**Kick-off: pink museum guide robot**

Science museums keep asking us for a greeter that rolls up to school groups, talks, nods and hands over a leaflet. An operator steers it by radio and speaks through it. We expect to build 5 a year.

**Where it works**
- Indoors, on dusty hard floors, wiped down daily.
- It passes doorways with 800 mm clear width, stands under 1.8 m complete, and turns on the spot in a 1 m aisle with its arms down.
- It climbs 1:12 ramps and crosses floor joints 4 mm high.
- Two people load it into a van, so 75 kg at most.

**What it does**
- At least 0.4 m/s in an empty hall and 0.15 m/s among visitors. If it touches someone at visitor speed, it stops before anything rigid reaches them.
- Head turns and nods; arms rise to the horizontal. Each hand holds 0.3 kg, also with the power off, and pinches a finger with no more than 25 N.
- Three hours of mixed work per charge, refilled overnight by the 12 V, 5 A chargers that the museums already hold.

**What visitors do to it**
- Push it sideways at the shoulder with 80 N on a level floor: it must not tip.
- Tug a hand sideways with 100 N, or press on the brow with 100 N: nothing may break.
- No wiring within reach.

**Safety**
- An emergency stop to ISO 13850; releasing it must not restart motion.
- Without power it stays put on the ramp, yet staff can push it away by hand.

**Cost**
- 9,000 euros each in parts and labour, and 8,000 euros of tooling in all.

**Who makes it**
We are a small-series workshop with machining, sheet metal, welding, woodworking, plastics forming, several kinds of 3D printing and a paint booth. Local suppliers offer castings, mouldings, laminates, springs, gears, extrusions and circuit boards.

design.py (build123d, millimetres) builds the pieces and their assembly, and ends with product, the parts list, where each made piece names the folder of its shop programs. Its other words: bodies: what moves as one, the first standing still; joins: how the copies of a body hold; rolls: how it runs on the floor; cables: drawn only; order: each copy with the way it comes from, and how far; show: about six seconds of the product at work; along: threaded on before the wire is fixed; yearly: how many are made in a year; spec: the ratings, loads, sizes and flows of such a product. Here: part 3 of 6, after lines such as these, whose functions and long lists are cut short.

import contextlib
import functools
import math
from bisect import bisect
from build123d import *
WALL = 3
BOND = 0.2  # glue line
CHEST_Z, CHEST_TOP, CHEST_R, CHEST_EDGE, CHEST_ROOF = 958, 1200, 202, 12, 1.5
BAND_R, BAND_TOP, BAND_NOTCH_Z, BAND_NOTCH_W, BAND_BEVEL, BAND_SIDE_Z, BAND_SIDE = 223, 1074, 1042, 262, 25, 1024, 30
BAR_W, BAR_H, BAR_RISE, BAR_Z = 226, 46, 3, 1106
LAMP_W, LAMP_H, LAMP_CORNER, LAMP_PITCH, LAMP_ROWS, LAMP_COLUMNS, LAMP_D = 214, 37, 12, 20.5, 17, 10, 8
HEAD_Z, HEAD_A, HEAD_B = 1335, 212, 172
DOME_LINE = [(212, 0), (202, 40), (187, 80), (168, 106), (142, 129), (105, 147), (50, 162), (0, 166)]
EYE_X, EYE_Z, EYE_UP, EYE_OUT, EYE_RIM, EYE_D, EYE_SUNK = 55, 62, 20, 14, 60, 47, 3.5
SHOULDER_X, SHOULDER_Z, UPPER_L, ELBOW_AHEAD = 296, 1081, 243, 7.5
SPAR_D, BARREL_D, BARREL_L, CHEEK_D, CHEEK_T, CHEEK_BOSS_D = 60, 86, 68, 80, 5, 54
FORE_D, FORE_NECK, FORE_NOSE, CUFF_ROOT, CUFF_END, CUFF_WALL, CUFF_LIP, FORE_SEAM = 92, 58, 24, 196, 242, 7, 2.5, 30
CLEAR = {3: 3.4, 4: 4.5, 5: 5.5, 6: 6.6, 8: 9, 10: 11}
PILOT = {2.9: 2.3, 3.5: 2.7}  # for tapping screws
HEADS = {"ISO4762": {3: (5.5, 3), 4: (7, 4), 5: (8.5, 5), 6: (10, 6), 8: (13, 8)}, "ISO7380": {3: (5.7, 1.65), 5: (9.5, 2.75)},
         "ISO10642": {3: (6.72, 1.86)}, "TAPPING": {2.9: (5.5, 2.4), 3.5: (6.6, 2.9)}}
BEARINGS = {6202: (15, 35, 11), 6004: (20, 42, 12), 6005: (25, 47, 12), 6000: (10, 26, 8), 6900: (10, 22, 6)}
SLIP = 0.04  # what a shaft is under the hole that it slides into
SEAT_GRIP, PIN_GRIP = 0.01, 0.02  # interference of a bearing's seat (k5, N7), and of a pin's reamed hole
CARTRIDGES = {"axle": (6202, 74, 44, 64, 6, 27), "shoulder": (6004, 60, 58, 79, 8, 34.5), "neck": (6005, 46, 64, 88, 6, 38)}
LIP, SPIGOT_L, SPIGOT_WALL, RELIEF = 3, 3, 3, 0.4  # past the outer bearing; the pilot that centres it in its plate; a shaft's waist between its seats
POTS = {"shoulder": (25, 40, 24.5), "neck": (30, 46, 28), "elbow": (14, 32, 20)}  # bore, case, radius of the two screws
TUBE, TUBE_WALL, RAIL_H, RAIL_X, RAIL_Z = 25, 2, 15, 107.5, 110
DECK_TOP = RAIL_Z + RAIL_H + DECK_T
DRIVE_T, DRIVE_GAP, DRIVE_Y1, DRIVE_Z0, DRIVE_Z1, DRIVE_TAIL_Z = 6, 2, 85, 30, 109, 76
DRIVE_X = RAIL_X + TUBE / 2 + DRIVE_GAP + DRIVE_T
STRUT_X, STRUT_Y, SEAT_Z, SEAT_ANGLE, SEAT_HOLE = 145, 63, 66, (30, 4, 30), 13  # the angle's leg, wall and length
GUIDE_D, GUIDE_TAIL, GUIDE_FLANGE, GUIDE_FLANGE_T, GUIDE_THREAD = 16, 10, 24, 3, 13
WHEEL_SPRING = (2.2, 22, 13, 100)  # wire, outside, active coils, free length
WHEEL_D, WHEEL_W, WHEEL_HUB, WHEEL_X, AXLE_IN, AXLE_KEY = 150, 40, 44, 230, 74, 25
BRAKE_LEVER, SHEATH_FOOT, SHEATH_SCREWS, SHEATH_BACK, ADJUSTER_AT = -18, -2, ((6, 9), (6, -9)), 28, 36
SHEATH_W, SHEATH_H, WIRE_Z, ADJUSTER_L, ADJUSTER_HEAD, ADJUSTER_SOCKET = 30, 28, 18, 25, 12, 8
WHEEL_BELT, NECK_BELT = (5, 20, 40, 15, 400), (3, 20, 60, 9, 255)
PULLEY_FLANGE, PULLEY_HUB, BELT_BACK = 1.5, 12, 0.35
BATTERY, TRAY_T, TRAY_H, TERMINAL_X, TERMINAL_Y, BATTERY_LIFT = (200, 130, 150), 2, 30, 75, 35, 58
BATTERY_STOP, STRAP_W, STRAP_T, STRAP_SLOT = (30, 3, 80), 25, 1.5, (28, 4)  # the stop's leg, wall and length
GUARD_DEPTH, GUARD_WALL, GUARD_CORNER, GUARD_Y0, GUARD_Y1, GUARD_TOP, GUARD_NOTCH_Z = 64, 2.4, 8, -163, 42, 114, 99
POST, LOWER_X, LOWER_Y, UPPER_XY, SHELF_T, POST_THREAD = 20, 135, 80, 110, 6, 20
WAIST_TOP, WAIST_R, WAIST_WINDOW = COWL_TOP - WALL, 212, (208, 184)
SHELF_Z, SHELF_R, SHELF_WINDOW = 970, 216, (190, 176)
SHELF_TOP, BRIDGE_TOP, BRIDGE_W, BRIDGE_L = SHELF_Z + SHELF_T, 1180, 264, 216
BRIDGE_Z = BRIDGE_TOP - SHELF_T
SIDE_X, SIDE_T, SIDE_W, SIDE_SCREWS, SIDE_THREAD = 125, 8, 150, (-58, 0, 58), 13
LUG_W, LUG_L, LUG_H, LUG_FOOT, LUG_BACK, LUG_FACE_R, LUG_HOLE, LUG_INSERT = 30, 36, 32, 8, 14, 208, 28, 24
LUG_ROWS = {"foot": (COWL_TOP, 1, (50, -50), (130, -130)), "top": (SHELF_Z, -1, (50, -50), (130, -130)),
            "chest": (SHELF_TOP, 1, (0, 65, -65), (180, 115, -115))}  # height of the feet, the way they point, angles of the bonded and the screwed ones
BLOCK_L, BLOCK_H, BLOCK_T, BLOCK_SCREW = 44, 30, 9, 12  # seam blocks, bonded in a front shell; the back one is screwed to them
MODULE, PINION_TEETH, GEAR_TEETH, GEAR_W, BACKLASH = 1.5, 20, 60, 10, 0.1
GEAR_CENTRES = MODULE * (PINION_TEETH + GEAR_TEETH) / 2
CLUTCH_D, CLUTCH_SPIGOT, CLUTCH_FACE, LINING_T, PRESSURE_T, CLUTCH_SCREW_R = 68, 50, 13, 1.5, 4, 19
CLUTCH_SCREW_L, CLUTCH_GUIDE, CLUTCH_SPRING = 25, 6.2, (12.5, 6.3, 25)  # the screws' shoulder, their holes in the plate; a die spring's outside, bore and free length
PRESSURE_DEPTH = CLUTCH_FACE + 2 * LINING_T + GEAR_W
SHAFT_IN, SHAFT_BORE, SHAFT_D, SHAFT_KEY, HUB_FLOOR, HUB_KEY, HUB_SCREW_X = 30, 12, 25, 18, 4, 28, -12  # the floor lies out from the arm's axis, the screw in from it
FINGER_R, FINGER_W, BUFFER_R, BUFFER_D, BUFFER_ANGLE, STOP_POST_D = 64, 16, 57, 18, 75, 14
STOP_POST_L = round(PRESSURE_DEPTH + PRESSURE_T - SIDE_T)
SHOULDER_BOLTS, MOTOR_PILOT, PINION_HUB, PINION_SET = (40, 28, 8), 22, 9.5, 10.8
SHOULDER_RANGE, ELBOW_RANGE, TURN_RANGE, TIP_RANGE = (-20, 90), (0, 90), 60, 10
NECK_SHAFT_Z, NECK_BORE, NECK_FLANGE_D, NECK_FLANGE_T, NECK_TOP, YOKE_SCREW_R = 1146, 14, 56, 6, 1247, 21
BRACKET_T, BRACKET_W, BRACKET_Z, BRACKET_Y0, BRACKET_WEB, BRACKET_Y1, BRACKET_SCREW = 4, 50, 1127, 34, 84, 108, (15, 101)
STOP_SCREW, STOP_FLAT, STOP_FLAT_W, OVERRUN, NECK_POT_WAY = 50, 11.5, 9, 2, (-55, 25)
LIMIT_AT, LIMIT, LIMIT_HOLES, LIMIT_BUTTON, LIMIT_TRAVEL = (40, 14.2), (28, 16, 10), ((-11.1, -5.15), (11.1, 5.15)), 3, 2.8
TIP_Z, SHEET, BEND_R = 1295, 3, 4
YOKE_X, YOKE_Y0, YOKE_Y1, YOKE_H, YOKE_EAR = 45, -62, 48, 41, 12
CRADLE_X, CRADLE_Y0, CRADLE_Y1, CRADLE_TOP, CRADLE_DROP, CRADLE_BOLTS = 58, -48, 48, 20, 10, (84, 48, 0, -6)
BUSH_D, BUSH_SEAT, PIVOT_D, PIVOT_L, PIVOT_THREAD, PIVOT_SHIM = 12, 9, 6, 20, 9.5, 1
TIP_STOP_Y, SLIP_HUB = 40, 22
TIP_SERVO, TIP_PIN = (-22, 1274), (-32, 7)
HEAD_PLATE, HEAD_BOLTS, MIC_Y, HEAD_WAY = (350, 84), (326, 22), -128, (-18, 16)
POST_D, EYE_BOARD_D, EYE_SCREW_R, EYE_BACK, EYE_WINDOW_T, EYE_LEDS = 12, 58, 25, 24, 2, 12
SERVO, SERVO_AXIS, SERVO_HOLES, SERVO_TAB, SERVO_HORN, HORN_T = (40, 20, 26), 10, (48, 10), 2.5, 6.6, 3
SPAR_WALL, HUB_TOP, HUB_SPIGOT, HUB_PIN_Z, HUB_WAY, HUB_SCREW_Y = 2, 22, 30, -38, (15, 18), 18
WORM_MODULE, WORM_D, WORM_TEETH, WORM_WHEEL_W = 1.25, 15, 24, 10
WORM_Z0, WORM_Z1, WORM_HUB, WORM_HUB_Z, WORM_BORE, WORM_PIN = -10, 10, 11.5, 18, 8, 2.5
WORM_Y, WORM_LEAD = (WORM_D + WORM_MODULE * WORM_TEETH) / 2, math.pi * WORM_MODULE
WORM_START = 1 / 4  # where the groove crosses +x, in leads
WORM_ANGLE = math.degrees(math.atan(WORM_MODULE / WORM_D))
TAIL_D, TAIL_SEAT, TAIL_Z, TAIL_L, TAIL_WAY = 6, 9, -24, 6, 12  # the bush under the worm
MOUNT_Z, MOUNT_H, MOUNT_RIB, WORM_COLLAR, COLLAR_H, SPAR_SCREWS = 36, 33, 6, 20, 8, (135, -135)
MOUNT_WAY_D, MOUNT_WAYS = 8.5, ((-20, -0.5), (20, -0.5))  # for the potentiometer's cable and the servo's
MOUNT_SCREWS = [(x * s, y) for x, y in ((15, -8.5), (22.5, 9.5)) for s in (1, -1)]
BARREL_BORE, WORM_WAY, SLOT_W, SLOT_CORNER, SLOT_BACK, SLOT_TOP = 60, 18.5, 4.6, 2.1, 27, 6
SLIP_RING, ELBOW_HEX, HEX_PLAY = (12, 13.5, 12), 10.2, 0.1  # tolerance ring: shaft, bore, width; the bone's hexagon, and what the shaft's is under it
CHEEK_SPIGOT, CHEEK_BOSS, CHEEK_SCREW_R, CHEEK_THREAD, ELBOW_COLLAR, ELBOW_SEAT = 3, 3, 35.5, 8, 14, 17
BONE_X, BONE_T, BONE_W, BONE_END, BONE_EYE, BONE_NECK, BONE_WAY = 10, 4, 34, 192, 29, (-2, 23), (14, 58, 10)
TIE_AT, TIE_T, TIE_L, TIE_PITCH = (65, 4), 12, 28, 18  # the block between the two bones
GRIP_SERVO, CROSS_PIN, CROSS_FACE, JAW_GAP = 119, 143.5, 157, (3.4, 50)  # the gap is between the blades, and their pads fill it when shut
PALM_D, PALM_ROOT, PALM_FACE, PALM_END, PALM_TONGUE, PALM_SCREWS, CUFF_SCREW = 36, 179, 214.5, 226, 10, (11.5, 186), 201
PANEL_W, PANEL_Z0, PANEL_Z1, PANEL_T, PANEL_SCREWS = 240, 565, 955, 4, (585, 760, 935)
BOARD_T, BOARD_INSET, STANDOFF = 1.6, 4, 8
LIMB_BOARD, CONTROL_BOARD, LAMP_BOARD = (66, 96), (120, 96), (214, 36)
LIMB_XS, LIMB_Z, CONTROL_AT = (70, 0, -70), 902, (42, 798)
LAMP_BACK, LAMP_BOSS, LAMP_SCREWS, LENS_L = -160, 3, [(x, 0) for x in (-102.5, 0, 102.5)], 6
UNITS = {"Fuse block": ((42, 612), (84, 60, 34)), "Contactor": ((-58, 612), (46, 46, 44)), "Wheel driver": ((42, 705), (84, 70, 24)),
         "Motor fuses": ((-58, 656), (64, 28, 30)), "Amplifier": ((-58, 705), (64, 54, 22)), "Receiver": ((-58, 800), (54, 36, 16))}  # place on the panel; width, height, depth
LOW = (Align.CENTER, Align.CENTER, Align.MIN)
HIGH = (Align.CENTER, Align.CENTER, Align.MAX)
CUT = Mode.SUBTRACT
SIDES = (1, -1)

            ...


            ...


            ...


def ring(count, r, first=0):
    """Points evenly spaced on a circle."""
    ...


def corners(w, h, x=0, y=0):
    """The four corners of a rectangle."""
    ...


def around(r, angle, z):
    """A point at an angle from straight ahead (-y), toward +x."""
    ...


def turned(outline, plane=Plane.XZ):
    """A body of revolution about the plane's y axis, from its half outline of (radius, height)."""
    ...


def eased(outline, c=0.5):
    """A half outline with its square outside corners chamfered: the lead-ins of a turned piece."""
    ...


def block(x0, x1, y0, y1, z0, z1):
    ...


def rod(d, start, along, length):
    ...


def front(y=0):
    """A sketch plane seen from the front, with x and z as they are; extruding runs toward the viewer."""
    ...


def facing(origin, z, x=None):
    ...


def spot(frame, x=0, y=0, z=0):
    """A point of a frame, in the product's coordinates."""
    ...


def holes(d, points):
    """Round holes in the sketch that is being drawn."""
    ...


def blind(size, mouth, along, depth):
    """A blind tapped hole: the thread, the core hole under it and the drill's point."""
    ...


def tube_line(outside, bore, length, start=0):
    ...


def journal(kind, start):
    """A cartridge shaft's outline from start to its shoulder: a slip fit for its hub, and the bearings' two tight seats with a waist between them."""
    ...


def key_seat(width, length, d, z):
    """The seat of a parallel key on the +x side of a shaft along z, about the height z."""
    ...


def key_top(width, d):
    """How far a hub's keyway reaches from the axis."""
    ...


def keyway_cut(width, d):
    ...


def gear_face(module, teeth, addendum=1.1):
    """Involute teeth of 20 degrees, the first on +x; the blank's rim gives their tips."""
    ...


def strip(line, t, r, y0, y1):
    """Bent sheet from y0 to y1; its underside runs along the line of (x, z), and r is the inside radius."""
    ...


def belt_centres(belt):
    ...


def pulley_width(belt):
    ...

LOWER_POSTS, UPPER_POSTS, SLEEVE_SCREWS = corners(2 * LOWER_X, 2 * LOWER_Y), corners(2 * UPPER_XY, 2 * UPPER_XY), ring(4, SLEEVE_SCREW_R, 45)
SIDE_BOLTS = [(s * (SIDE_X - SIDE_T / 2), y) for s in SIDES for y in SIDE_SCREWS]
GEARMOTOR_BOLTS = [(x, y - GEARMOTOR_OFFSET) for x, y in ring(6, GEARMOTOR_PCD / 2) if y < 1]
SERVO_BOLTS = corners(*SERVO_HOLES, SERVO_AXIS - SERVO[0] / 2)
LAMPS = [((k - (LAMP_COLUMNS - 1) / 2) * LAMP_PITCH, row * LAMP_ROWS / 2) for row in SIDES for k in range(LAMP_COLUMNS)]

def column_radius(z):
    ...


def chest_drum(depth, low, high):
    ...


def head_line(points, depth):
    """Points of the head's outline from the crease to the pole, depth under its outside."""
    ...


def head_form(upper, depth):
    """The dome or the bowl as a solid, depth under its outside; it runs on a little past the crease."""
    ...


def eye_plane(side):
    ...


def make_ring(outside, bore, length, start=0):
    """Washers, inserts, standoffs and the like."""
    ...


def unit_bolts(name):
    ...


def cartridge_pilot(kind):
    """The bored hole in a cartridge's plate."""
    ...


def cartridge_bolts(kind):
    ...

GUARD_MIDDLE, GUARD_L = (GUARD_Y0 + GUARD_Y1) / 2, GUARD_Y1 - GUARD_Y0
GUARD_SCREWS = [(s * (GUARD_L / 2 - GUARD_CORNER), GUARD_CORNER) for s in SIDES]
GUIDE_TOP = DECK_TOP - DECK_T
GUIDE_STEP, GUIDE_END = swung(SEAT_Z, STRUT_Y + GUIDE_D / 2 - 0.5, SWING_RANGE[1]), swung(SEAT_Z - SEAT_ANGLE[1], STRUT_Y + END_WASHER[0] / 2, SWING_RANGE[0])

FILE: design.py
GUIDE_LINE = [(r, z - GUIDE_TOP) for r, z in [(0, GUIDE_END), (GUIDE_TAIL / 2, GUIDE_END), (GUIDE_TAIL / 2, GUIDE_STEP), (GUIDE_D / 2, GUIDE_STEP), (GUIDE_D / 2, GUIDE_TOP - GUIDE_FLANGE_T),
                                              (GUIDE_FLANGE / 2, GUIDE_TOP - GUIDE_FLANGE_T), (GUIDE_FLANGE / 2, GUIDE_TOP), (0, GUIDE_TOP)]]
WHEEL_SPRING_FITTED = GUIDE_TOP - GUIDE_FLANGE_T - SEAT_Z


def make_spring_guide():
    """Hangs under the deck, inside the spring. Its step stops the arm's rise, and the washer on its end the drop."""
    with BuildPart() as p:
        add(turned(eased(GUIDE_LINE)))
        add([blind(5, (0, 0, z), (0, 0, s), GUIDE_THREAD) for z, s in ((GUIDE_END - GUIDE_TOP, 1), (0, -1))], mode=CUT)
    return p.part


def make_wheel_spring():
    """2.4 N/mm: 104 N as fitted, 56 and 120 N at the arm's stops; drawn as its envelope"""
    wire, outside = WHEEL_SPRING[:2]
    return make_ring(outside, outside - 2 * wire, WHEEL_SPRING_FITTED)


SHEATH_LINE = [(SHEATH_FOOT, 0), (SHEATH_BACK, 0), (SHEATH_BACK, SHEATH_H)]


def make_sheath_bracket():
    """Stops a Bowden cable's sheath, in line with the brake's lever. It stands on the brake, and so slides and swings with the motor; its x runs toward the back."""
    with BuildPart() as p:
        add(strip(SHEATH_LINE, SHEET, BEND_R, -SHEATH_W / 2, SHEATH_W / 2))
        add([rod(6, (SHEATH_BACK, 0, WIRE_Z), (-1, 0, 0), SHEET), *(rod(CLEAR[4], (x, y, 0), (0, 0, 1), SHEET) for x, y in SHEATH_SCREWS)], mode=CUT)
    return p.part


def make_belt_guard():
    """A tray over a wheel's belt; its rim lies on the drive plate, and is notched so that it clears the rail when the arm rises."""
    height = GUARD_TOP - DRIVE_Z0
    with BuildPart() as p:
        for depth, mode in ((0, Mode.ADD), (GUARD_WALL, CUT)):
            with BuildSketch(Plane.XY.offset(depth)):
                with Locations((0, height / 2)):
                    RectangleRounded(GUARD_L - 2 * depth, height - 2 * depth, GUARD_CORNER - depth)
            extrude(amount=GUARD_DEPTH, mode=mode)
        with Locations(*GUARD_SCREWS):
            Cylinder(GUARD_CORNER - 2, GUARD_DEPTH, align=LOW)
            Cylinder(CLEAR[5] / 2, GUARD_DEPTH, align=LOW, mode=CUT)
        add(block(-GUARD_L, GUARD_L, GUARD_NOTCH_Z - DRIVE_Z0, height, GUARD_DEPTH - TUBE - 2 * DRIVE_GAP, GUARD_DEPTH), mode=CUT)
    return p.part


TRAY_HALF = BATTERY[1] / 2 + 2 * TRAY_T + 0.5
TRAY_LINE = [(-TRAY_HALF, TRAY_H), (-TRAY_HALF, 0), (TRAY_HALF, 0), (TRAY_HALF, TRAY_H)]


def make_battery_tray():
    return strip(TRAY_LINE, TRAY_T, TRAY_T, -BATTERY[0] / 2, BATTERY[0] / 2)


def make_battery_stop():
    """An angle that closes one end of the tray; it runs along z."""
    leg, wall, length = BATTERY_STOP
    with BuildPart() as p:
        with BuildSketch():
            Polygon((0, 0), (leg, 0), (leg, wall), (wall, wall), (wall, leg), (0, leg), align=None)
        extrude(amount=length / 2, both=True)
    return p.part


def housing_line(kind):
    """A flanged cartridge with a spigot for its plate, and a bearing seat in each end."""
    number, depth, body, flange, t, _ = CARTRIDGES[kind]
    bore, width, spigot = (BEARINGS[number][1] - SEAT_GRIP) / 2, BEARINGS[number][2], (cartridge_pilot(kind) - SLIP) / 2
    return [(bore, -SPIGOT_L), (spigot, -SPIGOT_L), (spigot, 0), (flange / 2, 0), (flange / 2, t), (body / 2, t), (body / 2, depth + LIP), (bore, depth + LIP),
            (bore, depth - width), (bore - 3, depth - width), (bore - 3, width), (bore, width)]


def make_housing(kind):
    with BuildPart() as p:
        add(turned(eased(housing_line(kind))))
        with Locations(*cartridge_bolts(kind)):
            Cylinder(CLEAR[5] / 2, CARTRIDGES[kind][4], align=LOW, mode=CUT)
        if kind in POTS:
            add([blind(3, (x, y, CARTRIDGES[kind][1] + LIP), (0, 0, -1), 7) for x, y in ring(2, POTS[kind][2], 90)], mode=CUT)
    return p.part


def spacer_line(kind):
    """Between a cartridge's inner rings: it carries the force when the shaft is pressed in, so that the balls don't."""
    d, _, width = BEARINGS[CARTRIDGES[kind][0]]
    return tube_line(d + 6, d + 0.5, CARTRIDGES[kind][1] - 2 * width)


def make_spacer(kind):
    return turned(eased(spacer_line(kind)))


# Thrust rings, from a hub to an inner ring: outside, bore, length. The play keeps the screws' pull off the balls; the neck's is set by its pulley.
END_PLAY = 0.2
THRUST_RINGS = {"axle": (20, 15.2, DRIVE_X - AXLE_IN - pulley_width(WHEEL_BELT) - PULLEY_HUB - END_PLAY),
                "elbow": (15, SLIP_RING[0] + 0.2, BARREL_L / 2 - CHEEK_SPIGOT - BONE_X - BONE_T - END_PLAY),
                "neck": (30, 25.2, BRIDGE_TOP - NECK_SHAFT_Z - pulley_width(NECK_BELT) - PULLEY_HUB)}


def make_thrust_ring(kind):
    return turned(eased(tube_line(*THRUST_RINGS[kind]), 0.3))


AXLE_ENDS, AXLE_THREAD = (AXLE_IN - DRIVE_X, WHEEL_X + WHEEL_HUB / 2 - DRIVE_X), 16
AXLE_LINE = [(0, AXLE_ENDS[0]), *journal("axle", AXLE_ENDS[0]), (10, CARTRIDGES["axle"][1]), (10, AXLE_ENDS[1] - WHEEL_HUB),
             ((15 - SLIP) / 2, AXLE_ENDS[1] - WHEEL_HUB), ((15 - SLIP) / 2, AXLE_ENDS[1]), (0, AXLE_ENDS[1])]
AXLE_KEYS = (AXLE_ENDS[0] + 16, WHEEL_X - DRIVE_X)


def make_axle():
    with BuildPart() as p:
        add(turned(eased(AXLE_LINE)))
        add([blind(6, (0, 0, z), (0, 0, s), AXLE_THREAD) for z, s in zip(AXLE_ENDS, SIDES)], mode=CUT)
        add([key_seat(5, AXLE_KEY, 15, z) for z in AXLE_KEYS], mode=CUT)
    return p.part


# ---------------------------------------------------------------- frame
LOWER_L, UPPER_POST_L = WAIST_TOP - SHELF_T - DECK_TOP, SHELF_Z - WAIST_TOP


def make_post(length, cross_holes=()):
    with BuildPart() as p:
        Box(POST, POST, length, align=LOW)
        add([blind(8, (0, 0, z), (0, 0, s), POST_THREAD) for z, s in zip((0, length), SIDES)], mode=CUT)
        for z in cross_holes:
            add(rod(5, (0, -POST / 2, z - WAIST_TOP), (0, 1, 0), POST), mode=CUT)
    return p.part


def shell_radius(row, z):
    return BAND_R if row == "chest" else column_radius(z)


def lug_place(row, angle):
    """A lug's face touches its shell at the lug's upper end."""
    z, up = LUG_ROWS[row][:2]
    return facing(around(shell_radius(row, max(z, z + up * LUG_H)) - WALL - 0.1, angle, z), (0, 0, up), around(1, angle, 0))


def lug_screws(row):
    return [tuple(spot(lug_place(row, a), -LUG_HOLE))[:2] for a in LUG_ROWS[row][2] + LUG_ROWS[row][3]]


def shell_screw_holes(row):
    """In a rear shell's own coordinates: a point outside each hole, and the way in."""
    z = LUG_ROWS[row][0] + LUG_ROWS[row][1] * LUG_INSERT
    return [(around(shell_radius(row, z) + 1, a - 180, z), around(-1, a - 180, 0)) for a in LUG_ROWS[row][3]]


def make_lug():
    """Holds a shell to a shelf; the shell lies on +x."""
    with BuildPart() as p:
        with BuildSketch(Plane.XZ):
            Polygon((0, 0), (0, LUG_H), (-LUG_BACK, LUG_H), (-LUG_BACK, LUG_FOOT + 7), (-LUG_BACK - 7, LUG_FOOT), (-LUG_L, LUG_FOOT), (-LUG_L, 0), align=None)
        extrude(amount=LUG_W / 2, both=True)
        add(rod(2 * LUG_FACE_R, (-LUG_FACE_R, 0, 0), (0, 0, 1), LUG_H), mode=Mode.INTERSECT)
        add([rod(6, (-LUG_HOLE, 0, 0), (0, 0, 1), LUG_FOOT), rod(6, (0, 0, LUG_INSERT), (-1, 0, 0), LUG_BACK + 1)], mode=CUT)
    return p.part


def make_seam_block():
    """Lies across a seam, along x, and keeps the two shells' edges in line; its face is z = 0."""
    with BuildPart() as p:
        Box(BLOCK_L, BLOCK_H, BLOCK_T, align=HIGH)
        add(rod(2 * LUG_FACE_R, (0, -BLOCK_H, -LUG_FACE_R), (0, 1, 0), 2 * BLOCK_H), mode=Mode.INTERSECT)
        add(rod(6, (BLOCK_SCREW, 0, 0), (0, 0, -1), BLOCK_T), mode=CUT)
    return p.part


def make_waist_shelf():
    with BuildPart() as p:
        with BuildSketch():
            Circle(WAIST_R)
            RectangleRounded(*WAIST_WINDOW, 10, mode=CUT)
            with Locations(*ring(2, 148, 90)):
                SlotOverall(150, 56, mode=CUT)
            with Locations(*ring(2, 152)):
                SlotOverall(110, 56, rotation=90, mode=CUT)
            holes(CLEAR[8], LOWER_POSTS + UPPER_POSTS)
            holes(5, lug_screws("foot"))
        extrude(amount=SHELF_T)
    return p.part


def make_chest_shelf():
    with BuildPart() as p:
        with BuildSketch():
            Circle(SHELF_R)
            RectangleRounded(*SHELF_WINDOW, 15, mode=CUT)
            with Locations(*ring(2, 136, 90)):
                SlotOverall(150, 50, mode=CUT)
            with Locations(*ring(2, 170)):
                SlotOverall(110, 44, rotation=90, mode=CUT)
            holes(CLEAR[8], UPPER_POSTS)
            holes(CLEAR[5], SIDE_BOLTS)
            holes(5, lug_screws("top") + lug_screws("chest"))
        extrude(amount=SHELF_T)
    return p.part


BUFFERS = [(s * BUFFER_R * sin(BUFFER_ANGLE), BUFFER_R * cos(BUFFER_ANGLE)) for s in SIDES]
SIDE_ENDS = (SHELF_TOP - SHOULDER_Z, BRIDGE_Z - SHOULDER_Z)


def make_side_plate():
    """Carries a shoulder's cartridge and motor, whose two bored pilots set the gears' centres; its origin is the shoulder axis."""
    with BuildPart() as p:
        with BuildSketch():
            with Locations((0, sum(SIDE_ENDS) / 2)):
                Rectangle(SIDE_W, SIDE_ENDS[1] - SIDE_ENDS[0])
            holes(cartridge_pilot("shoulder"), [(0, 0)])
            holes(5, cartridge_bolts("shoulder"))
            holes(6, BUFFERS)
            holes(MOTOR_PILOT, [(0, -GEAR_CENTRES)])
            holes(CLEAR[4], corners(*SHOULDER_BOLTS, -GEAR_CENTRES))
        extrude(amount=SIDE_T)
        add([blind(5, (x, y, SIDE_T / 2), (0, s, 0), SIDE_THREAD) for x in SIDE_SCREWS for y, s in zip(SIDE_ENDS, SIDES)], mode=CUT)
    return p.part


STOP_POST_LINE = tube_line(STOP_POST_D, CLEAR[6], STOP_POST_L)


def make_stop_post():
    """An end stop of shoulder, neck or head, on an M6 screw."""
    return turned(eased(STOP_POST_LINE))


def limit_place(side):
    """A limit switch under the bridge, where the stop screw arrives at the end of the head's turn."""
    out = around(1, side * TURN_RANGE, 0)
    centre = out * LIMIT_AT[0] + around(LIMIT_AT[1], side * (TURN_RANGE + 90), BRIDGE_Z - LIMIT[2])
    return facing(centre, (0, 0, 1), out * side)


def neck_stop(side):
    """A stop post under the bridge, which the stop screw's head meets just past the limit switch."""
    (head, h), angle = HEADS["ISO4762"][8], TURN_RANGE + OVERRUN
    return tuple(around(STOP_FLAT + STOP_SCREW + h / 2, side * angle, 0) + around((head + STOP_POST_D) / 2, side * (angle + 90), 0))[:2]


BRIDGE_TAPS = {6: [neck_stop(s) for s in SIDES], 5: cartridge_bolts("neck"), 4: SLEEVE_SCREWS, 3: [tuple(spot(limit_place(s), x, y))[:2] for s in SIDES for x, y in LIMIT_HOLES]}


def make_bridge():
    with BuildPart() as p:
        with BuildSketch():
            RectangleRounded(BRIDGE_W, BRIDGE_L, 25)
            holes(cartridge_pilot("neck"), [(0, 0)])
            holes(NECK_BORE, [NECK_POT_WAY])
            holes(CLEAR[5], SIDE_BOLTS)
            with Locations(*[(s * BRACKET_SCREW[0], BRACKET_SCREW[1] - 1) for s in SIDES]):
                SlotCenterToCenter(3, CLEAR[4], rotation=90, mode=CUT)
            for size, points in BRIDGE_TAPS.items():
                holes(size, points)
        extrude(amount=SHELF_T)
    return p.part


# ---------------------------------------------------------------- shoulder drive
SHAFT_END, HUB_SCREW_Z = SHOULDER_X + HUB_FLOOR - SIDE_X, SHOULDER_X + HUB_SCREW_X - SIDE_X
SHOULDER_SHAFT_LINE = [(SHAFT_BORE / 2, -SHAFT_IN), *journal("shoulder", -SHAFT_IN), ((SHAFT_D - SLIP) / 2, CARTRIDGES["shoulder"][1]),
                       ((SHAFT_D - SLIP) / 2, SHAFT_END), (SHAFT_BORE / 2, SHAFT_END)]
SHAFT_KEYS = ((6, SHAFT_KEY, 20, -17.5), (8, HUB_KEY, SHAFT_D, HUB_SCREW_Z))  # for clutch and arm: width, length, on what diameter, where


def make_shoulder_shaft():
    """The screw that keeps the arm on goes into its wall, across from the key."""
    with BuildPart() as p:
        add(turned(eased(SHOULDER_SHAFT_LINE)))
        add([*(key_seat(*seat) for seat in SHAFT_KEYS), rod(6, (0, 0, HUB_SCREW_Z), (-1, 0, 0), SHAFT_D)], mode=CUT)
    return p.part


CLUTCH_END, CLUTCH_SET = PRESSURE_DEPTH - 0.5, 19
CLUTCH_FITTED = CLUTCH_END + CLUTCH_SCREW_L - PRESSURE_DEPTH - PRESSURE_T
CLUTCH_LINE = [(10, 0), (13, 0), (13, SIDE_T + 1), (CLUTCH_D / 2, SIDE_T + 1), (CLUTCH_D / 2, CLUTCH_FACE), ((CLUTCH_SPIGOT - SLIP) / 2, CLUTCH_FACE),
               ((CLUTCH_SPIGOT - SLIP) / 2, CLUTCH_END), (10, CLUTCH_END)]


def make_clutch_hub():
    """The gear is pinched between two linings on this hub, and slips at about 18 N m, before the motor stalls: four springs of 260 N, and a mean friction radius of 29.5.
    Their shoulder screws are tightened home, which presses each spring by 4.5; there is nothing to set, and 0.3 of wear costs 7%."""
    with BuildPart() as p:
        add(turned(eased(CLUTCH_LINE)))
        add([keyway_cut(6, 20), rod(5, (0, 0, CLUTCH_SET), (-1, 0, 0), CLUTCH_D)], mode=CUT)
        add([rod(5, (x, y, SIDE_T + 1), (0, 0, 1), CLUTCH_END) for x, y in ring(4, CLUTCH_SCREW_R, 45)], mode=CUT)
    return p.part


FINGER_TURN = sum(SHOULDER_RANGE) / 2


def make_pressure_plate():
    """Its finger, on +x, meets the stop posts' rubber sleeves 2.6 degrees past each end of the swing."""
    with BuildPart() as p:
        with BuildSketch() as s:
            Circle(CLUTCH_D / 2)
            Rectangle(FINGER_R, FINGER_W, align=(Align.MIN, Align.CENTER))
            fillet(s.vertices().filter_by(lambda v: abs(v.Y) > 1), 3)
            holes(26, [(0, 0)])
            holes(CLUTCH_GUIDE, ring(4, CLUTCH_SCREW_R, 45 - FINGER_TURN))
        extrude(amount=PRESSURE_T)
    return p.part


GEAR_LINE = tube_line(MODULE * (GEAR_TEETH + 2), CLUTCH_SPIGOT, GEAR_W)


def make_shoulder_gear():
    with BuildPart() as p:
        with BuildSketch():
            add(gear_face(MODULE, GEAR_TEETH))
        extrude(amount=GEAR_W)
        add(turned(eased(GEAR_LINE)), mode=Mode.INTERSECT)
    return p.part


PINION_LINE = [(4, -PINION_HUB), (10, -PINION_HUB), (10, 0), (MODULE * (PINION_TEETH / 2 + 1), 0), (MODULE * (PINION_TEETH / 2 + 1), GEAR_W + 2), (4, GEAR_W + 2)]
PINION_DEPTH = CLUTCH_FACE + LINING_T - 1


def make_shoulder_pinion():
    with BuildPart() as p:
        with BuildSketch():
            add(gear_face(MODULE, PINION_TEETH))
        extrude(amount=GEAR_W + 2)
        Cylinder(10, PINION_HUB, align=HIGH)
        add(turned(eased(PINION_LINE)), mode=Mode.INTERSECT)
        add([rod(5, (0, 0, PINION_SET - PINION_DEPTH), along, 10) for along in ((1, 0, 0), (0, 1, 0))], mode=CUT)
    return p.part

# ---------------------------------------------------------------- neck drive and head
NECK_SHAFT_LINE = [(NECK_BORE / 2, NECK_SHAFT_Z - BRIDGE_TOP), *journal("neck", NECK_SHAFT_Z - BRIDGE_TOP), (POTS["neck"][0] / 2, CARTRIDGES["neck"][1]), *[(r, z - BRIDGE_TOP) for r, z in [
    (POTS["neck"][0] / 2, NECK_TOP - NECK_FLANGE_T), (NECK_FLANGE_D / 2, NECK_TOP - NECK_FLANGE_T), (NECK_FLANGE_D / 2, NECK_TOP), (NECK_BORE / 2, NECK_TOP)]]]
STOP_Z = NECK_SHAFT_Z + pulley_width(NECK_BELT) + PULLEY_HUB / 2


def make_neck_shaft():
    """The stop screw's tip sits on the flat, which looks to -y."""
    with BuildPart() as p:
        add(turned(eased(NECK_SHAFT_LINE)))
        add([rod(4, (x, y, NECK_TOP - BRIDGE_TOP), (0, 0, -1), NECK_FLANGE_T) for x, y in ring(4, YOKE_SCREW_R, 45)], mode=CUT)
        add(block(-10, 10, -20, -STOP_FLAT, STOP_Z - BRIDGE_TOP - STOP_FLAT_W / 2, STOP_Z - BRIDGE_TOP + STOP_FLAT_W / 2), mode=CUT)
    return p.part


BRACKET_LINE = [(BRACKET_Y0, 0), (BRACKET_WEB + BRACKET_T, 0), (BRACKET_WEB + BRACKET_T, BRIDGE_Z - BRACKET_T - BRACKET_Z), (BRACKET_Y1, BRIDGE_Z - BRACKET_T - BRACKET_Z)]
BRACKET_TAPS = [(BRACKET_SCREW[1], s * BRACKET_SCREW[0]) for s in SIDES]


def make_neck_bracket():
    """Hangs the turning motor under the bridge; its x runs toward the back."""
    shaft = belt_centres(NECK_BELT)
    with BuildPart() as p:
        add(strip(BRACKET_LINE, BRACKET_T, BEND_R, -BRACKET_W / 2, BRACKET_W / 2))
        with BuildSketch():
            for d, points in ((13, [(shaft, 0)]), (CLEAR[3], [(shaft + y, x) for x, y in GEARMOTOR_BOLTS]), (4, BRACKET_TAPS)):
                with Locations(*points):
                    Circle(d / 2)
        extrude(amount=60, mode=CUT)
    return p.part


YOKE_PIVOT, YOKE_SERVO = TIP_Z - NECK_TOP, TIP_SERVO[1] - NECK_TOP
YOKE_LINE = [(-YOKE_X, YOKE_PIVOT + YOKE_EAR), (-YOKE_X, 0), (YOKE_X, 0), (YOKE_X, YOKE_PIVOT + YOKE_EAR)]
YOKE_TAPS = [(TIP_SERVO[0] + u, YOKE_SERVO + v) for u, v in SERVO_BOLTS]
TIP_STOP = TIP_RANGE + OVERRUN
YOKE_STOPS = [(s * TIP_STOP_Y, YOKE_PIVOT - (CRADLE_DROP + STOP_POST_D / 2 + TIP_STOP_Y * sin(TIP_STOP)) / cos(TIP_STOP)) for s in SIDES]


def make_yoke():
    """The servo sits in its +x leg; the other carries two stop posts, which the cradle's edge meets just past each end of the nod.
    They stand far from the pivot, which so bears a visitor's hand on the head."""
    with BuildPart() as p:
        add(strip(YOKE_LINE, SHEET, BEND_R, YOKE_Y0, YOKE_Y1))
        with BuildSketch(Plane.YZ) as s:
            Polygon((YOKE_Y0, -9), (YOKE_Y1, -9), (YOKE_Y1, YOKE_H), (YOKE_Y0, YOKE_H), align=None)
            with Locations((0, YOKE_PIVOT)):
                Circle(YOKE_EAR)
            fillet(s.vertices().filter_by(lambda v: abs(v.Y - YOKE_H) < 0.01), 3)
            holes(5, [(0, YOKE_PIVOT)])
        extrude(amount=YOKE_X, both=True, mode=Mode.INTERSECT)
        with BuildSketch(Plane.YZ):
            with Locations((TIP_SERVO[0] + SERVO_AXIS - SERVO[0] / 2, YOKE_SERVO)):
                Rectangle(SERVO[0] + 0.6, SERVO[1] + 0.6)
            with Locations(*YOKE_TAPS):
                Circle(1.5)
        extrude(amount=YOKE_X, mode=CUT)
        add([rod(CLEAR[6], (0, y, z), (-1, 0, 0), YOKE_X) for y, z in YOKE_STOPS], mode=CUT)
        with BuildSketch():
            Circle(NECK_BORE / 2 + 1)
            with Locations(*ring(4, YOKE_SCREW_R, 45)):
                Circle(CLEAR[4] / 2)
        extrude(amount=SHEET, mode=CUT)
    return p.part


CRADLE_LINE = [(-CRADLE_X, -CRADLE_DROP), (-CRADLE_X, CRADLE_TOP - SHEET), (CRADLE_X, CRADLE_TOP - SHEET), (CRADLE_X, -CRADLE_DROP)]


def make_cradle():
    """Rocks on the yoke; its origin is on the tipping axis. The hole across from the link's pin lets the key in."""
    with BuildPart() as p:
        add(strip(CRADLE_LINE, SHEET, BEND_R, CRADLE_Y0, CRADLE_Y1))
        add([rod(BUSH_SEAT, (-70, 0, 0), (1, 0, 0), 140), rod(3, (0, *TIP_PIN), (1, 0, 0), 70), rod(8, (0, *TIP_PIN), (-1, 0, 0), 70)], mode=CUT)
        with BuildSketch():
            Circle(YOKE_SCREW_R + 5)
            with Locations(*corners(*CRADLE_BOLTS)):
                Circle(1.5)
        extrude(amount=CRADLE_TOP, mode=CUT)
    return p.part


BUSH_BORE, BUSH_FOOT, BUSH_SHOULDER = PIVOT_D + 0.03, PIVOT_SHIM + 0.1, CRADLE_X - YOKE_X
BUSH_LINE = [(BUSH_BORE / 2, BUSH_FOOT), (BUSH_D / 2, BUSH_FOOT), (BUSH_D / 2, BUSH_SHOULDER), ((BUSH_SEAT + 0.03) / 2, BUSH_SHOULDER),
             ((BUSH_SEAT + 0.03) / 2, BUSH_SHOULDER + SHEET), (BUSH_BORE / 2, BUSH_SHOULDER + SHEET)]


def make_tip_bush():
    """Shims between it and the yoke take up the scatter of the two bent widths, and the screw's head stands well clear; its bore allows for the press."""
    return turned(eased(BUSH_LINE, 0.3))


def make_link(length, width, t, hole):
    with BuildPart() as p:
        with BuildSketch():
            with Locations((length / 2, 0)):
                SlotCenterToCenter(length, width)
            holes(hole, [(0, 0), (length, 0)])
        extrude(amount=t)
    return p.part


PLATE_Z = CRADLE_TOP + TIP_Z - HEAD_Z


def make_head_plate():
    with BuildPart() as p:
        with BuildSketch() as s:
            (w, h), y = HEAD_PLATE, CRADLE_BOLTS[3]
            right = [(14, MIC_Y - 10), (24, y - h / 2), (70, y - h / 2), (w / 2, -22), (w / 2, 22), (70, y + h / 2)]
            Polygon(*right, *[(-x, y) for x, y in right[::-1]], align=None)
            fillet(s.vertices(), 6)
            holes(CLEAR[4], corners(*HEAD_BOLTS))
            holes(CLEAR[5], [(0, 0)])
            holes(CLEAR[3], [(0, MIC_Y), *corners(*CRADLE_BOLTS)])
            holes(HEAD_WAY[1], [(0, HEAD_WAY[0])])
        extrude(amount=SHEET)
    return p.part


def make_head_bracket():
    """Bonded in the bowl; it takes the head plate, and its horn locates the dome's rim."""
    x = HEAD_BOLTS[0] / 2
    with BuildPart() as p:
        with BuildSketch(Plane.XZ):
            Polygon((x - 10, -42), (HEAD_A, -42), (HEAD_A, 10), (HEAD_A - 22, 10), (HEAD_A - 30, PLATE_Z), (x - 10, PLATE_Z), align=None)
        extrude(amount=22, both=True)
        add(head_form(True, WALL + BOND).split(Plane.XY).fuse(head_form(False, WALL + BOND).split(Plane.XY, keep=Keep.BOTTOM), tol=0.01), mode=Mode.INTERSECT)
        add([rod(5, (x, s * HEAD_BOLTS[1] / 2, PLATE_Z), (0, 0, -1), 11) for s in SIDES], mode=CUT)
    return p.part


POST_L = head_line(DOME_LINE, WALL + BOND / 2)[-2].Y - PLATE_Z - SHEET


def make_crown_post():
    """The antenna draws crest and dome down on it."""
    with BuildPart() as p:
        Cylinder(POST_D / 2, POST_L, align=LOW)
        add([blind(5, (0, 0, 0), (0, 0, 1), 12), blind(6, (0, 0, POST_L), (0, 0, -1), 15)], mode=CUT)
    return p.part


EYE_SEAT = EYE_SUNK + 3 + EYE_WINDOW_T


def make_eye_socket(side):
    """Dished round the window, and flush with the face."""
    r, window = EYE_RIM / 2 - BOND, EYE_D / 2
    with BuildPart() as p:
        add(turned([(window - 3, 3 - EYE_BACK), (r, 3 - EYE_BACK), (r, 2), (r - 1, 2), (window, 2 - EYE_SEAT), (window, -EYE_SEAT), (window - 3, -EYE_SEAT)]))
        with BuildSketch(Plane.XY.offset(-EYE_BACK)):
            with Locations(*ring(2, EYE_SCREW_R)):
                Circle(3.5)
        extrude(amount=3)
        add(eye_plane(side).to_local_coords(head_form(True, 0)), mode=Mode.INTERSECT)
        add([rod(PILOT[2.9], (x, y, -EYE_BACK), (0, 0, 1), 10) for x, y in ring(2, EYE_SCREW_R)], mode=CUT)
    return p.part


def make_eye_window():
    return make_ring(EYE_D - 0.4, 0, EYE_WINDOW_T)


def lamp_face(x):
    return -math.sqrt((CHEST_R + BAR_RISE - 1) ** 2 - x * x)


def make_lamp_panel():
    """Fills the chest's window from inside; each lamp shines down its own tunnel."""
    with BuildPart() as p:
        for grow, depth in ((-0.3, 1 - BAR_RISE), (2.5, WALL - BAR_RISE + BOND)):
            with BuildSketch(front(LAMP_BACK), mode=Mode.PRIVATE) as s:
                RectangleRounded(LAMP_W + 2 * grow, LAMP_H + 2 * grow, LAMP_CORNER + grow)
            add(extrude(s.sketch, amount=60, mode=Mode.PRIVATE).intersect(Pos(0, 0, -BAR_Z) * chest_drum(depth, BAR_Z - 60, BAR_Z + 60)))
        add([rod(8, (x, LAMP_BACK, z), (0, 1, 0), LAMP_BOSS) for x, z in LAMP_SCREWS])
        add([rod(LAMP_D + BOND, (x, LAMP_BACK, z), (0, -1, 0), 60) for x, z in LAMPS], mode=CUT)
        add([rod(PILOT[2.9], (x, LAMP_BACK + LAMP_BOSS, z), (0, -1, 0), 10) for x, z in LAMP_SCREWS], mode=CUT)
    return p.part


# ---------------------------------------------------------------- electronics
def board_holes(size):
    return corners(size[0] - 2 * BOARD_INSET, size[1] - 2 * BOARD_INSET)


def make_board(size, points):
    with BuildPart() as p:
        with BuildSketch():
            if len(size) == 1:
                Circle(size[0] / 2)
            else:
                RectangleRounded(*size, 3)
            holes(3.2, points)
        extrude(amount=BOARD_T)
    return p.part


BOARD_PLACES = [((x, LIMB_Z), LIMB_BOARD) for x in LIMB_XS] + [(CONTROL_AT, CONTROL_BOARD)]
PANEL_STANDOFFS = [(x + u, y + v - PANEL_Z0) for (x, y), size in BOARD_PLACES for u, v in board_holes(size)]
PANEL_TAPS = [(x + u, y + v - PANEL_Z0) for name, ((x, y), _) in UNITS.items() for u, v in unit_bolts(name)]
PANEL_BOLTS = [(s * UPPER_XY, z - PANEL_Z0) for s in SIDES for z in PANEL_SCREWS]


def make_panel():
    """Carries the electronics, and braces the front posts."""
    with BuildPart() as p:
        with BuildSketch():
            RectangleRounded(PANEL_W, PANEL_Z1 - PANEL_Z0, 6, align=(Align.CENTER, Align.MIN))
            holes(CLEAR[5], PANEL_BOLTS)
            holes(4.2, PANEL_STANDOFFS)
            holes(4, PANEL_TAPS)
        extrude(amount=PANEL_T)
    return p.part


# ---------------------------------------------------------------- upper arm and elbow
PLUG_D = SPAR_D - 2 * SPAR_WALL - 0.2
HUB_LINE = [(0, -HUB_TOP - HUB_SPIGOT), (PLUG_D / 2, -HUB_TOP - HUB_SPIGOT), (PLUG_D / 2, -HUB_TOP), (SPAR_D / 2, -HUB_TOP), (SPAR_D / 2, HUB_TOP), (0, HUB_TOP)]


def make_arm_hub():
    """Plugs the spar's top; the shaft comes in from -x and stops on a step, and beyond it the cables rise to their plug under the dome."""
    with BuildPart() as p:
        add(turned(eased(HUB_LINE)))
        add([rod(20, (-40, 0, 0), (1, 0, 0), 80), rod(SHAFT_D, (HUB_FLOOR, 0, 0), (-1, 0, 0), 40), block(-40, 40, -4, 4, -key_top(8, SHAFT_D), 0)], mode=CUT)
        add([rod(HUB_WAY[1], (HUB_WAY[0], 0, HUB_TOP), (0, 0, -1), 80), rod(CLEAR[6], (HUB_SCREW_X, 0, 0), (0, 0, 1), 30), rod(5, (0, -40, HUB_PIN_Z), (0, 1, 0), 80)], mode=CUT)
        add([blind(4, (0, s * HUB_SCREW_Y, HUB_TOP), (0, 0, -1), 10) for s in SIDES], mode=CUT)
    return p.part


SPAR_SCREW_Z = MOUNT_Z + 14


def make_spar():
    """The slim pink part of the upper arm; its end is coped to the barrel."""
    with BuildPart() as p:
        add(make_ring(SPAR_D, SPAR_D - 2 * SPAR_WALL, UPPER_L - HUB_TOP, -UPPER_L))
        add([rod(BARREL_D + 0.4, (-40, -ELBOW_AHEAD, -UPPER_L), (1, 0, 0), 80), rod(5, (0, -40, HUB_PIN_Z), (0, 1, 0), 80)], mode=CUT)
        add([rod(CLEAR[3], (0, 0, SPAR_SCREW_Z - UPPER_L), around(1, a, 0), 40) for a in SPAR_SCREWS], mode=CUT)
    return p.part


MOUNT_LINE = [(0, 0), (PLUG_D / 2, 0), (PLUG_D / 2, MOUNT_H), (0, MOUNT_H)]
MOUNT_BOLTS, MOUNT_WORM = [(x, y - ELBOW_AHEAD) for x, y in MOUNT_SCREWS], WORM_Y - ELBOW_AHEAD
WORM_BEARINGS = (MOUNT_Z, MOUNT_Z + BEARINGS[6900][2] + MOUNT_RIB)
COLLAR_Z, COLLAR_ROOM, MOTOR_SINK, WORM_SEAT = WORM_BEARINGS[1] + BEARINGS[6900][2], WORM_COLLAR + 2.4, 3.5, BEARINGS[6900][1] - SEAT_GRIP


def make_worm_mount():
    """Plugs the spar's foot: the worm's bearings below, the gearmotor on top, and a hole to reach the collar's screw."""
    seat, width = WORM_SEAT / 2, BEARINGS[6900][2]
    with BuildPart() as p:
        add(turned(eased(MOUNT_LINE)))
        with Locations((0, MOUNT_WORM, 0)):
            add(turned([(0, 0), (seat, 0), (seat, width), (WORM_WAY / 2, width), (WORM_WAY / 2, width + MOUNT_RIB), (seat, width + MOUNT_RIB), (seat, MOUNT_H), (0, MOUNT_H)]), mode=CUT)
            add(make_ring(COLLAR_ROOM, 0, MOUNT_H, COLLAR_Z - MOUNT_Z), mode=CUT)
        with Locations(*MOUNT_BOLTS):
            Cylinder(CLEAR[4] / 2, MOUNT_H, align=LOW, mode=CUT)
        with Locations(*[(x, y + MOUNT_WORM) for x, y in GEARMOTOR_BOLTS]):
            Cylinder(CLEAR[3] / 2, MOUNT_H, align=LOW, mode=CUT)
            Cylinder(3, MOTOR_SINK, align=LOW, mode=CUT)
        add([rod(MOUNT_WAY_D, (x, y - ELBOW_AHEAD, 0), (0, 0, 1), MOUNT_H) for x, y in MOUNT_WAYS], mode=CUT)
        add(rod(6, (0, MOUNT_WORM, COLLAR_Z + COLLAR_H / 2 - MOUNT_Z), (0, 1, 0), 20), mode=CUT)
        add([blind(3, around(PLUG_D / 2, a, SPAR_SCREW_Z - MOUNT_Z), around(-1, a, 0), 7) for a in SPAR_SCREWS], mode=CUT)
    return p.part


WORM_TIP, WORM_ROOT, WORM_TOP, WORM_SOCKET = WORM_D / 2 + WORM_MODULE, WORM_D / 2 - 1.2 * WORM_MODULE, COLLAR_Z + COLLAR_H, 16
WORM_PIN_Z, TAIL_END = (WORM_Z1 + WORM_HUB_Z) / 2, TAIL_Z - TAIL_L
WORM_SHAFT_LINE = [(0, TAIL_END), ((TAIL_D - SLIP) / 2, TAIL_END), ((TAIL_D - SLIP) / 2, TAIL_Z + 2), ((WORM_BORE - SLIP) / 2, TAIL_Z + 2), ((WORM_BORE - SLIP) / 2, WORM_HUB_Z),
                   (6.5, WORM_HUB_Z), (6.5, MOUNT_Z), (5 + SEAT_GRIP / 2, MOUNT_Z), (5 + SEAT_GRIP / 2, COLLAR_Z - 0.5), (5 - SLIP / 2, COLLAR_Z), (5 - SLIP / 2, WORM_TOP), (0, WORM_TOP)]


def make_worm_shaft():
    """Two ball bearings above the worm and a bush below it; the motor's shaft sits in its socket."""
    with BuildPart() as p:
        add(turned(eased(WORM_SHAFT_LINE, 0.3)))
        add([turned([(0, WORM_TOP + 1), (3, WORM_TOP + 1), (3, WORM_TOP - WORM_SOCKET), (0, WORM_TOP - WORM_SOCKET - 1.8)]),
             rod(CLEAR[4], (0, 0, COLLAR_Z + COLLAR_H / 2), (0, 1, 0), 10), rod(WORM_PIN, (-10, 0, WORM_PIN_Z), (1, 0, 0), 20)], mode=CUT)
    return p.part


def worm_gap(r):
    """The width of the worm's groove at a radius."""
    return WORM_LEAD / 2 + BACKLASH + 2 * (r - WORM_D / 2) * tan(20)


def make_worm():
    """Bought with its wheel as a matched set. One right-handed start; its lead angle is under 5 degrees, so it holds the forearm without power."""
    with BuildPart() as groove:
        with BuildSketch(Plane.XZ):
            Polygon(*[(r, s * worm_gap(r) / 2) for r, s in ((WORM_ROOT, -1), (WORM_TIP + 0.3, -1), (WORM_TIP + 0.3, 1), (WORM_ROOT, 1))], align=None)
        sweep(path=Edge.make_helix(WORM_LEAD, WORM_LEAD, WORM_D / 2), is_frenet=True)
    with BuildPart() as p:
        add(turned([(WORM_BORE / 2, WORM_Z0), (WORM_ROOT - 0.25, WORM_Z0), (WORM_TIP, WORM_Z0 + 3), (WORM_TIP, WORM_Z1 - 3), (WORM_HUB / 2, WORM_Z1),
                    (WORM_HUB / 2, WORM_HUB_Z), (WORM_BORE / 2, WORM_HUB_Z)]).rotate(Axis.Z, 100))
        for k in range(math.floor(WORM_Z0 / WORM_LEAD) - 1, math.ceil(WORM_Z1 / WORM_LEAD) + 1):
            add(Pos(0, 0, (k + WORM_START) * WORM_LEAD) * groove.part, mode=CUT, clean=False)
        add(rod(WORM_PIN, (-10, 0, WORM_PIN_Z), (1, 0, 0), 20), mode=CUT, clean=False)
    return p.part


COLLAR_LINE = [(5, 0), (6.5, 0), (6.5, 0.8), (WORM_COLLAR / 2, 0.8), (WORM_COLLAR / 2, COLLAR_H), (5, COLLAR_H)]


def make_worm_collar():
    """Takes the worm's thrust; its screw reaches through the worm's shaft to the flat of the motor's shaft."""
    with BuildPart() as p:
        add(turned(eased(COLLAR_LINE, 0.3)))
        add(rod(4, (0, 0, COLLAR_H / 2), (0, 1, 0), WORM_COLLAR), mode=CUT)
    return p.part


def make_worm_wheel():
    """Throated, so that the worm bears along lines, with about 275 MPa at 5 N m; it sits on a tolerance ring, which slips at 7 N m and 325 MPa.
    Its flanks are drawn as a helix"""
    twist = math.degrees(WORM_WHEEL_W * tan(WORM_ANGLE) / (WORM_MODULE * WORM_TEETH / 2))
    with BuildPart() as p:
        face = Pos(0, 0, -WORM_WHEEL_W / 2) * gear_face(WORM_MODULE, WORM_TEETH, 1.4).rotate(Axis.Z, -twist / 2)
        add(Solid.extrude_linear_with_rotation(face, (0, 0, -WORM_WHEEL_W / 2), (0, 0, WORM_WHEEL_W), twist))
        Torus(WORM_Y, WORM_D / 2 - WORM_MODULE, rotation=(0, 0, 180 / WORM_TEETH), mode=CUT)
        Cylinder(9, BONE_X, align=LOW)
        Cylinder(SLIP_RING[1] / 2, 3 * BONE_X, mode=CUT)
    return p.part


CHEEK_SCREWS, ELBOW_END = ring(3, CHEEK_SCREW_R, -90), BARREL_L / 2 - CHEEK_SPIGOT
SLOT_X = BONE_X + BONE_T / 2
SLOT_WAY = sum((Vector(0, *v) for v in ((SLOT_BACK, -math.sqrt(BARREL_BORE ** 2 / 4 - SLOT_BACK ** 2)), (-math.sqrt(BARREL_BORE ** 2 / 4 - SLOT_TOP ** 2), SLOT_TOP))), Vector()).normalized()
BARREL_LINE = tube_line(BARREL_D, BARREL_BORE, BARREL_L, -BARREL_L / 2)


def make_barrel():
    """The elbow's silver housing, along x, packed with grease: seats for the worm mount and the worm's bush, and a slot for each of the forearm's two bones, which
    stops it at both ends. The slots are too narrow for a child's finger, and the bones' round eyes shut them from inside."""
    with BuildPart() as p:
        add(turned(eased(BARREL_LINE, 1), Plane((0, 0, 0), x_dir=(0, 1, 0), z_dir=(0, 0, -1))))
        add([rod(PLUG_D + 0.05, (0, ELBOW_AHEAD, MOUNT_Z), (0, 0, 1), 10), rod(WORM_WAY, (0, WORM_Y, WORM_Z0 - 2), (0, 0, 1), 60)], mode=CUT)
        with Locations((0, WORM_Y, 0)):
            add(turned([(0, 0), (TAIL_WAY / 2, 0), (TAIL_WAY / 2, TAIL_Z), (TAIL_SEAT / 2, TAIL_Z), (TAIL_SEAT / 2, TAIL_END - 1), (0, TAIL_END - 1 - 0.3 * TAIL_SEAT)]), mode=CUT)
        add([rod(d, (x, y, 0), (0, 0, 1), 45) for d, points in ((MOUNT_WAY_D, MOUNT_WAYS), (4, MOUNT_SCREWS)) for x, y in points], mode=CUT)
        for plane, end in ((Plane.XY, SLOT_BACK), (front(), SLOT_TOP)):
            with BuildSketch(plane):
                with Locations(*[(s * SLOT_X, end) for s in SIDES]):
                    RectangleRounded(SLOT_W, end + BARREL_D / 2, SLOT_CORNER, align=(Align.CENTER, Align.MAX))
            extrude(amount=BARREL_D / 2, dir=(0, 0, -1) if end == SLOT_BACK else (0, -1, 0), mode=CUT)
        add([blind(3, (s * BARREL_L / 2, y, z), (-s, 0, 0), CHEEK_THREAD) for s in SIDES for y, z in CHEEK_SCREWS], mode=CUT)
    return p.part


CHEEK_SEAT, CHEEK_BORE = BEARINGS[6000][2] - CHEEK_SPIGOT, BEARINGS[6000][1] - SEAT_GRIP
CHEEK_LINE = [(CHEEK_BORE / 2, -CHEEK_SPIGOT), ((BARREL_BORE - SLIP) / 2, -CHEEK_SPIGOT), ((BARREL_BORE - SLIP) / 2, 0), (CHEEK_D / 2, 0), (CHEEK_D / 2, CHEEK_T), (CHEEK_BOSS_D / 2, CHEEK_T),
              (CHEEK_BOSS_D / 2, CHEEK_T + CHEEK_BOSS), (0, CHEEK_T + CHEEK_BOSS), (0, CHEEK_SEAT + 0.8), (10, CHEEK_SEAT + 0.8), (10, CHEEK_SEAT), (CHEEK_BORE / 2, CHEEK_SEAT)]


def make_cheek():
    head = HEADS["ISO10642"][3][0]
    with BuildPart() as p:
        add(turned(eased(CHEEK_LINE)))
        with Locations(*[(x, y, CHEEK_T) for x, y in CHEEK_SCREWS]):
            CounterSinkHole(CLEAR[3] / 2, head / 2, CHEEK_T, 90)
        add([blind(3, (x, y, -CHEEK_SPIGOT), (0, 0, 1), 6) for x, y in ring(2, POTS["elbow"][2], 90)], mode=CUT)
    return p.part


ELBOW_SHAFT_END, ELBOW_JOURNAL = ELBOW_END + BEARINGS[6000][2], (10 - SEAT_GRIP) / 2  # g5: the cheeks, with their bearings, slide on and off by hand
ELBOW_SEAT_END = BONE_X + BONE_T + 1
ELBOW_SHAFT_LINE = [(0, -ELBOW_SHAFT_END), (ELBOW_JOURNAL, -ELBOW_SHAFT_END), (ELBOW_JOURNAL, -ELBOW_END), (ELBOW_COLLAR / 2, -ELBOW_END), (ELBOW_COLLAR / 2, -ELBOW_SEAT_END),
                    ((ELBOW_SEAT - SLIP) / 2, -ELBOW_SEAT_END), ((ELBOW_SEAT - SLIP) / 2, -WORM_WHEEL_W / 2), (SLIP_RING[0] / 2, -WORM_WHEEL_W / 2), (SLIP_RING[0] / 2, ELBOW_END - END_PLAY),
                    (ELBOW_JOURNAL, ELBOW_END - END_PLAY), (ELBOW_JOURNAL, ELBOW_SHAFT_END), (0, ELBOW_SHAFT_END)]


def make_elbow_shaft():
    """Round under the second bone and the worm wheel, and six-sided where it turns the first bone."""
    with BuildPart() as p:
        add(turned(eased(ELBOW_SHAFT_LINE, 0.3)))
        with BuildSketch(Plane.XY.offset(BONE_X)):
            Circle(SLIP_RING[0])
            RegularPolygon((ELBOW_HEX - HEX_PLAY) / 2, 6, major_radius=False, mode=CUT)
        extrude(amount=ELBOW_END - BONE_X, mode=CUT)
    return p.part


# ---------------------------------------------------------------- forearm and gripper
BONE_TAPS = [(GRIP_SERVO + u, v) for u, v in SERVO_BOLTS]
BONE_BOLTS = [(PALM_SCREWS[1], s * PALM_SCREWS[0]) for s in SIDES]
TIE_BOLTS = [(TIE_AT[0], TIE_AT[1] + s * TIE_PITCH / 2) for s in SIDES]


def bone_outline():
    """Along +x; the round eye shuts the barrel's slot at every angle."""
    w, (low, high) = BONE_W / 2, BONE_NECK
    with BuildSketch() as s:
        Polygon((0, low), (FORE_NECK - 8, low), (FORE_NECK + 14, -w), (BONE_END, -w), (BONE_END, w), (FORE_NECK + 14, w), (FORE_NECK - 2, high), (0, high), align=None)
        Circle(BONE_EYE)
        fillet(s.vertices().filter_by(lambda v: v.X > BONE_EYE + 1), 3)
        fillet(s.vertices().filter_by(lambda v: 5 < v.X < BONE_EYE + 1 and abs(v.Y - low) * abs(v.Y - high) < 0.01), 1)
        holes(CLEAR[4], BONE_BOLTS + TIE_BOLTS)
    return s.sketch
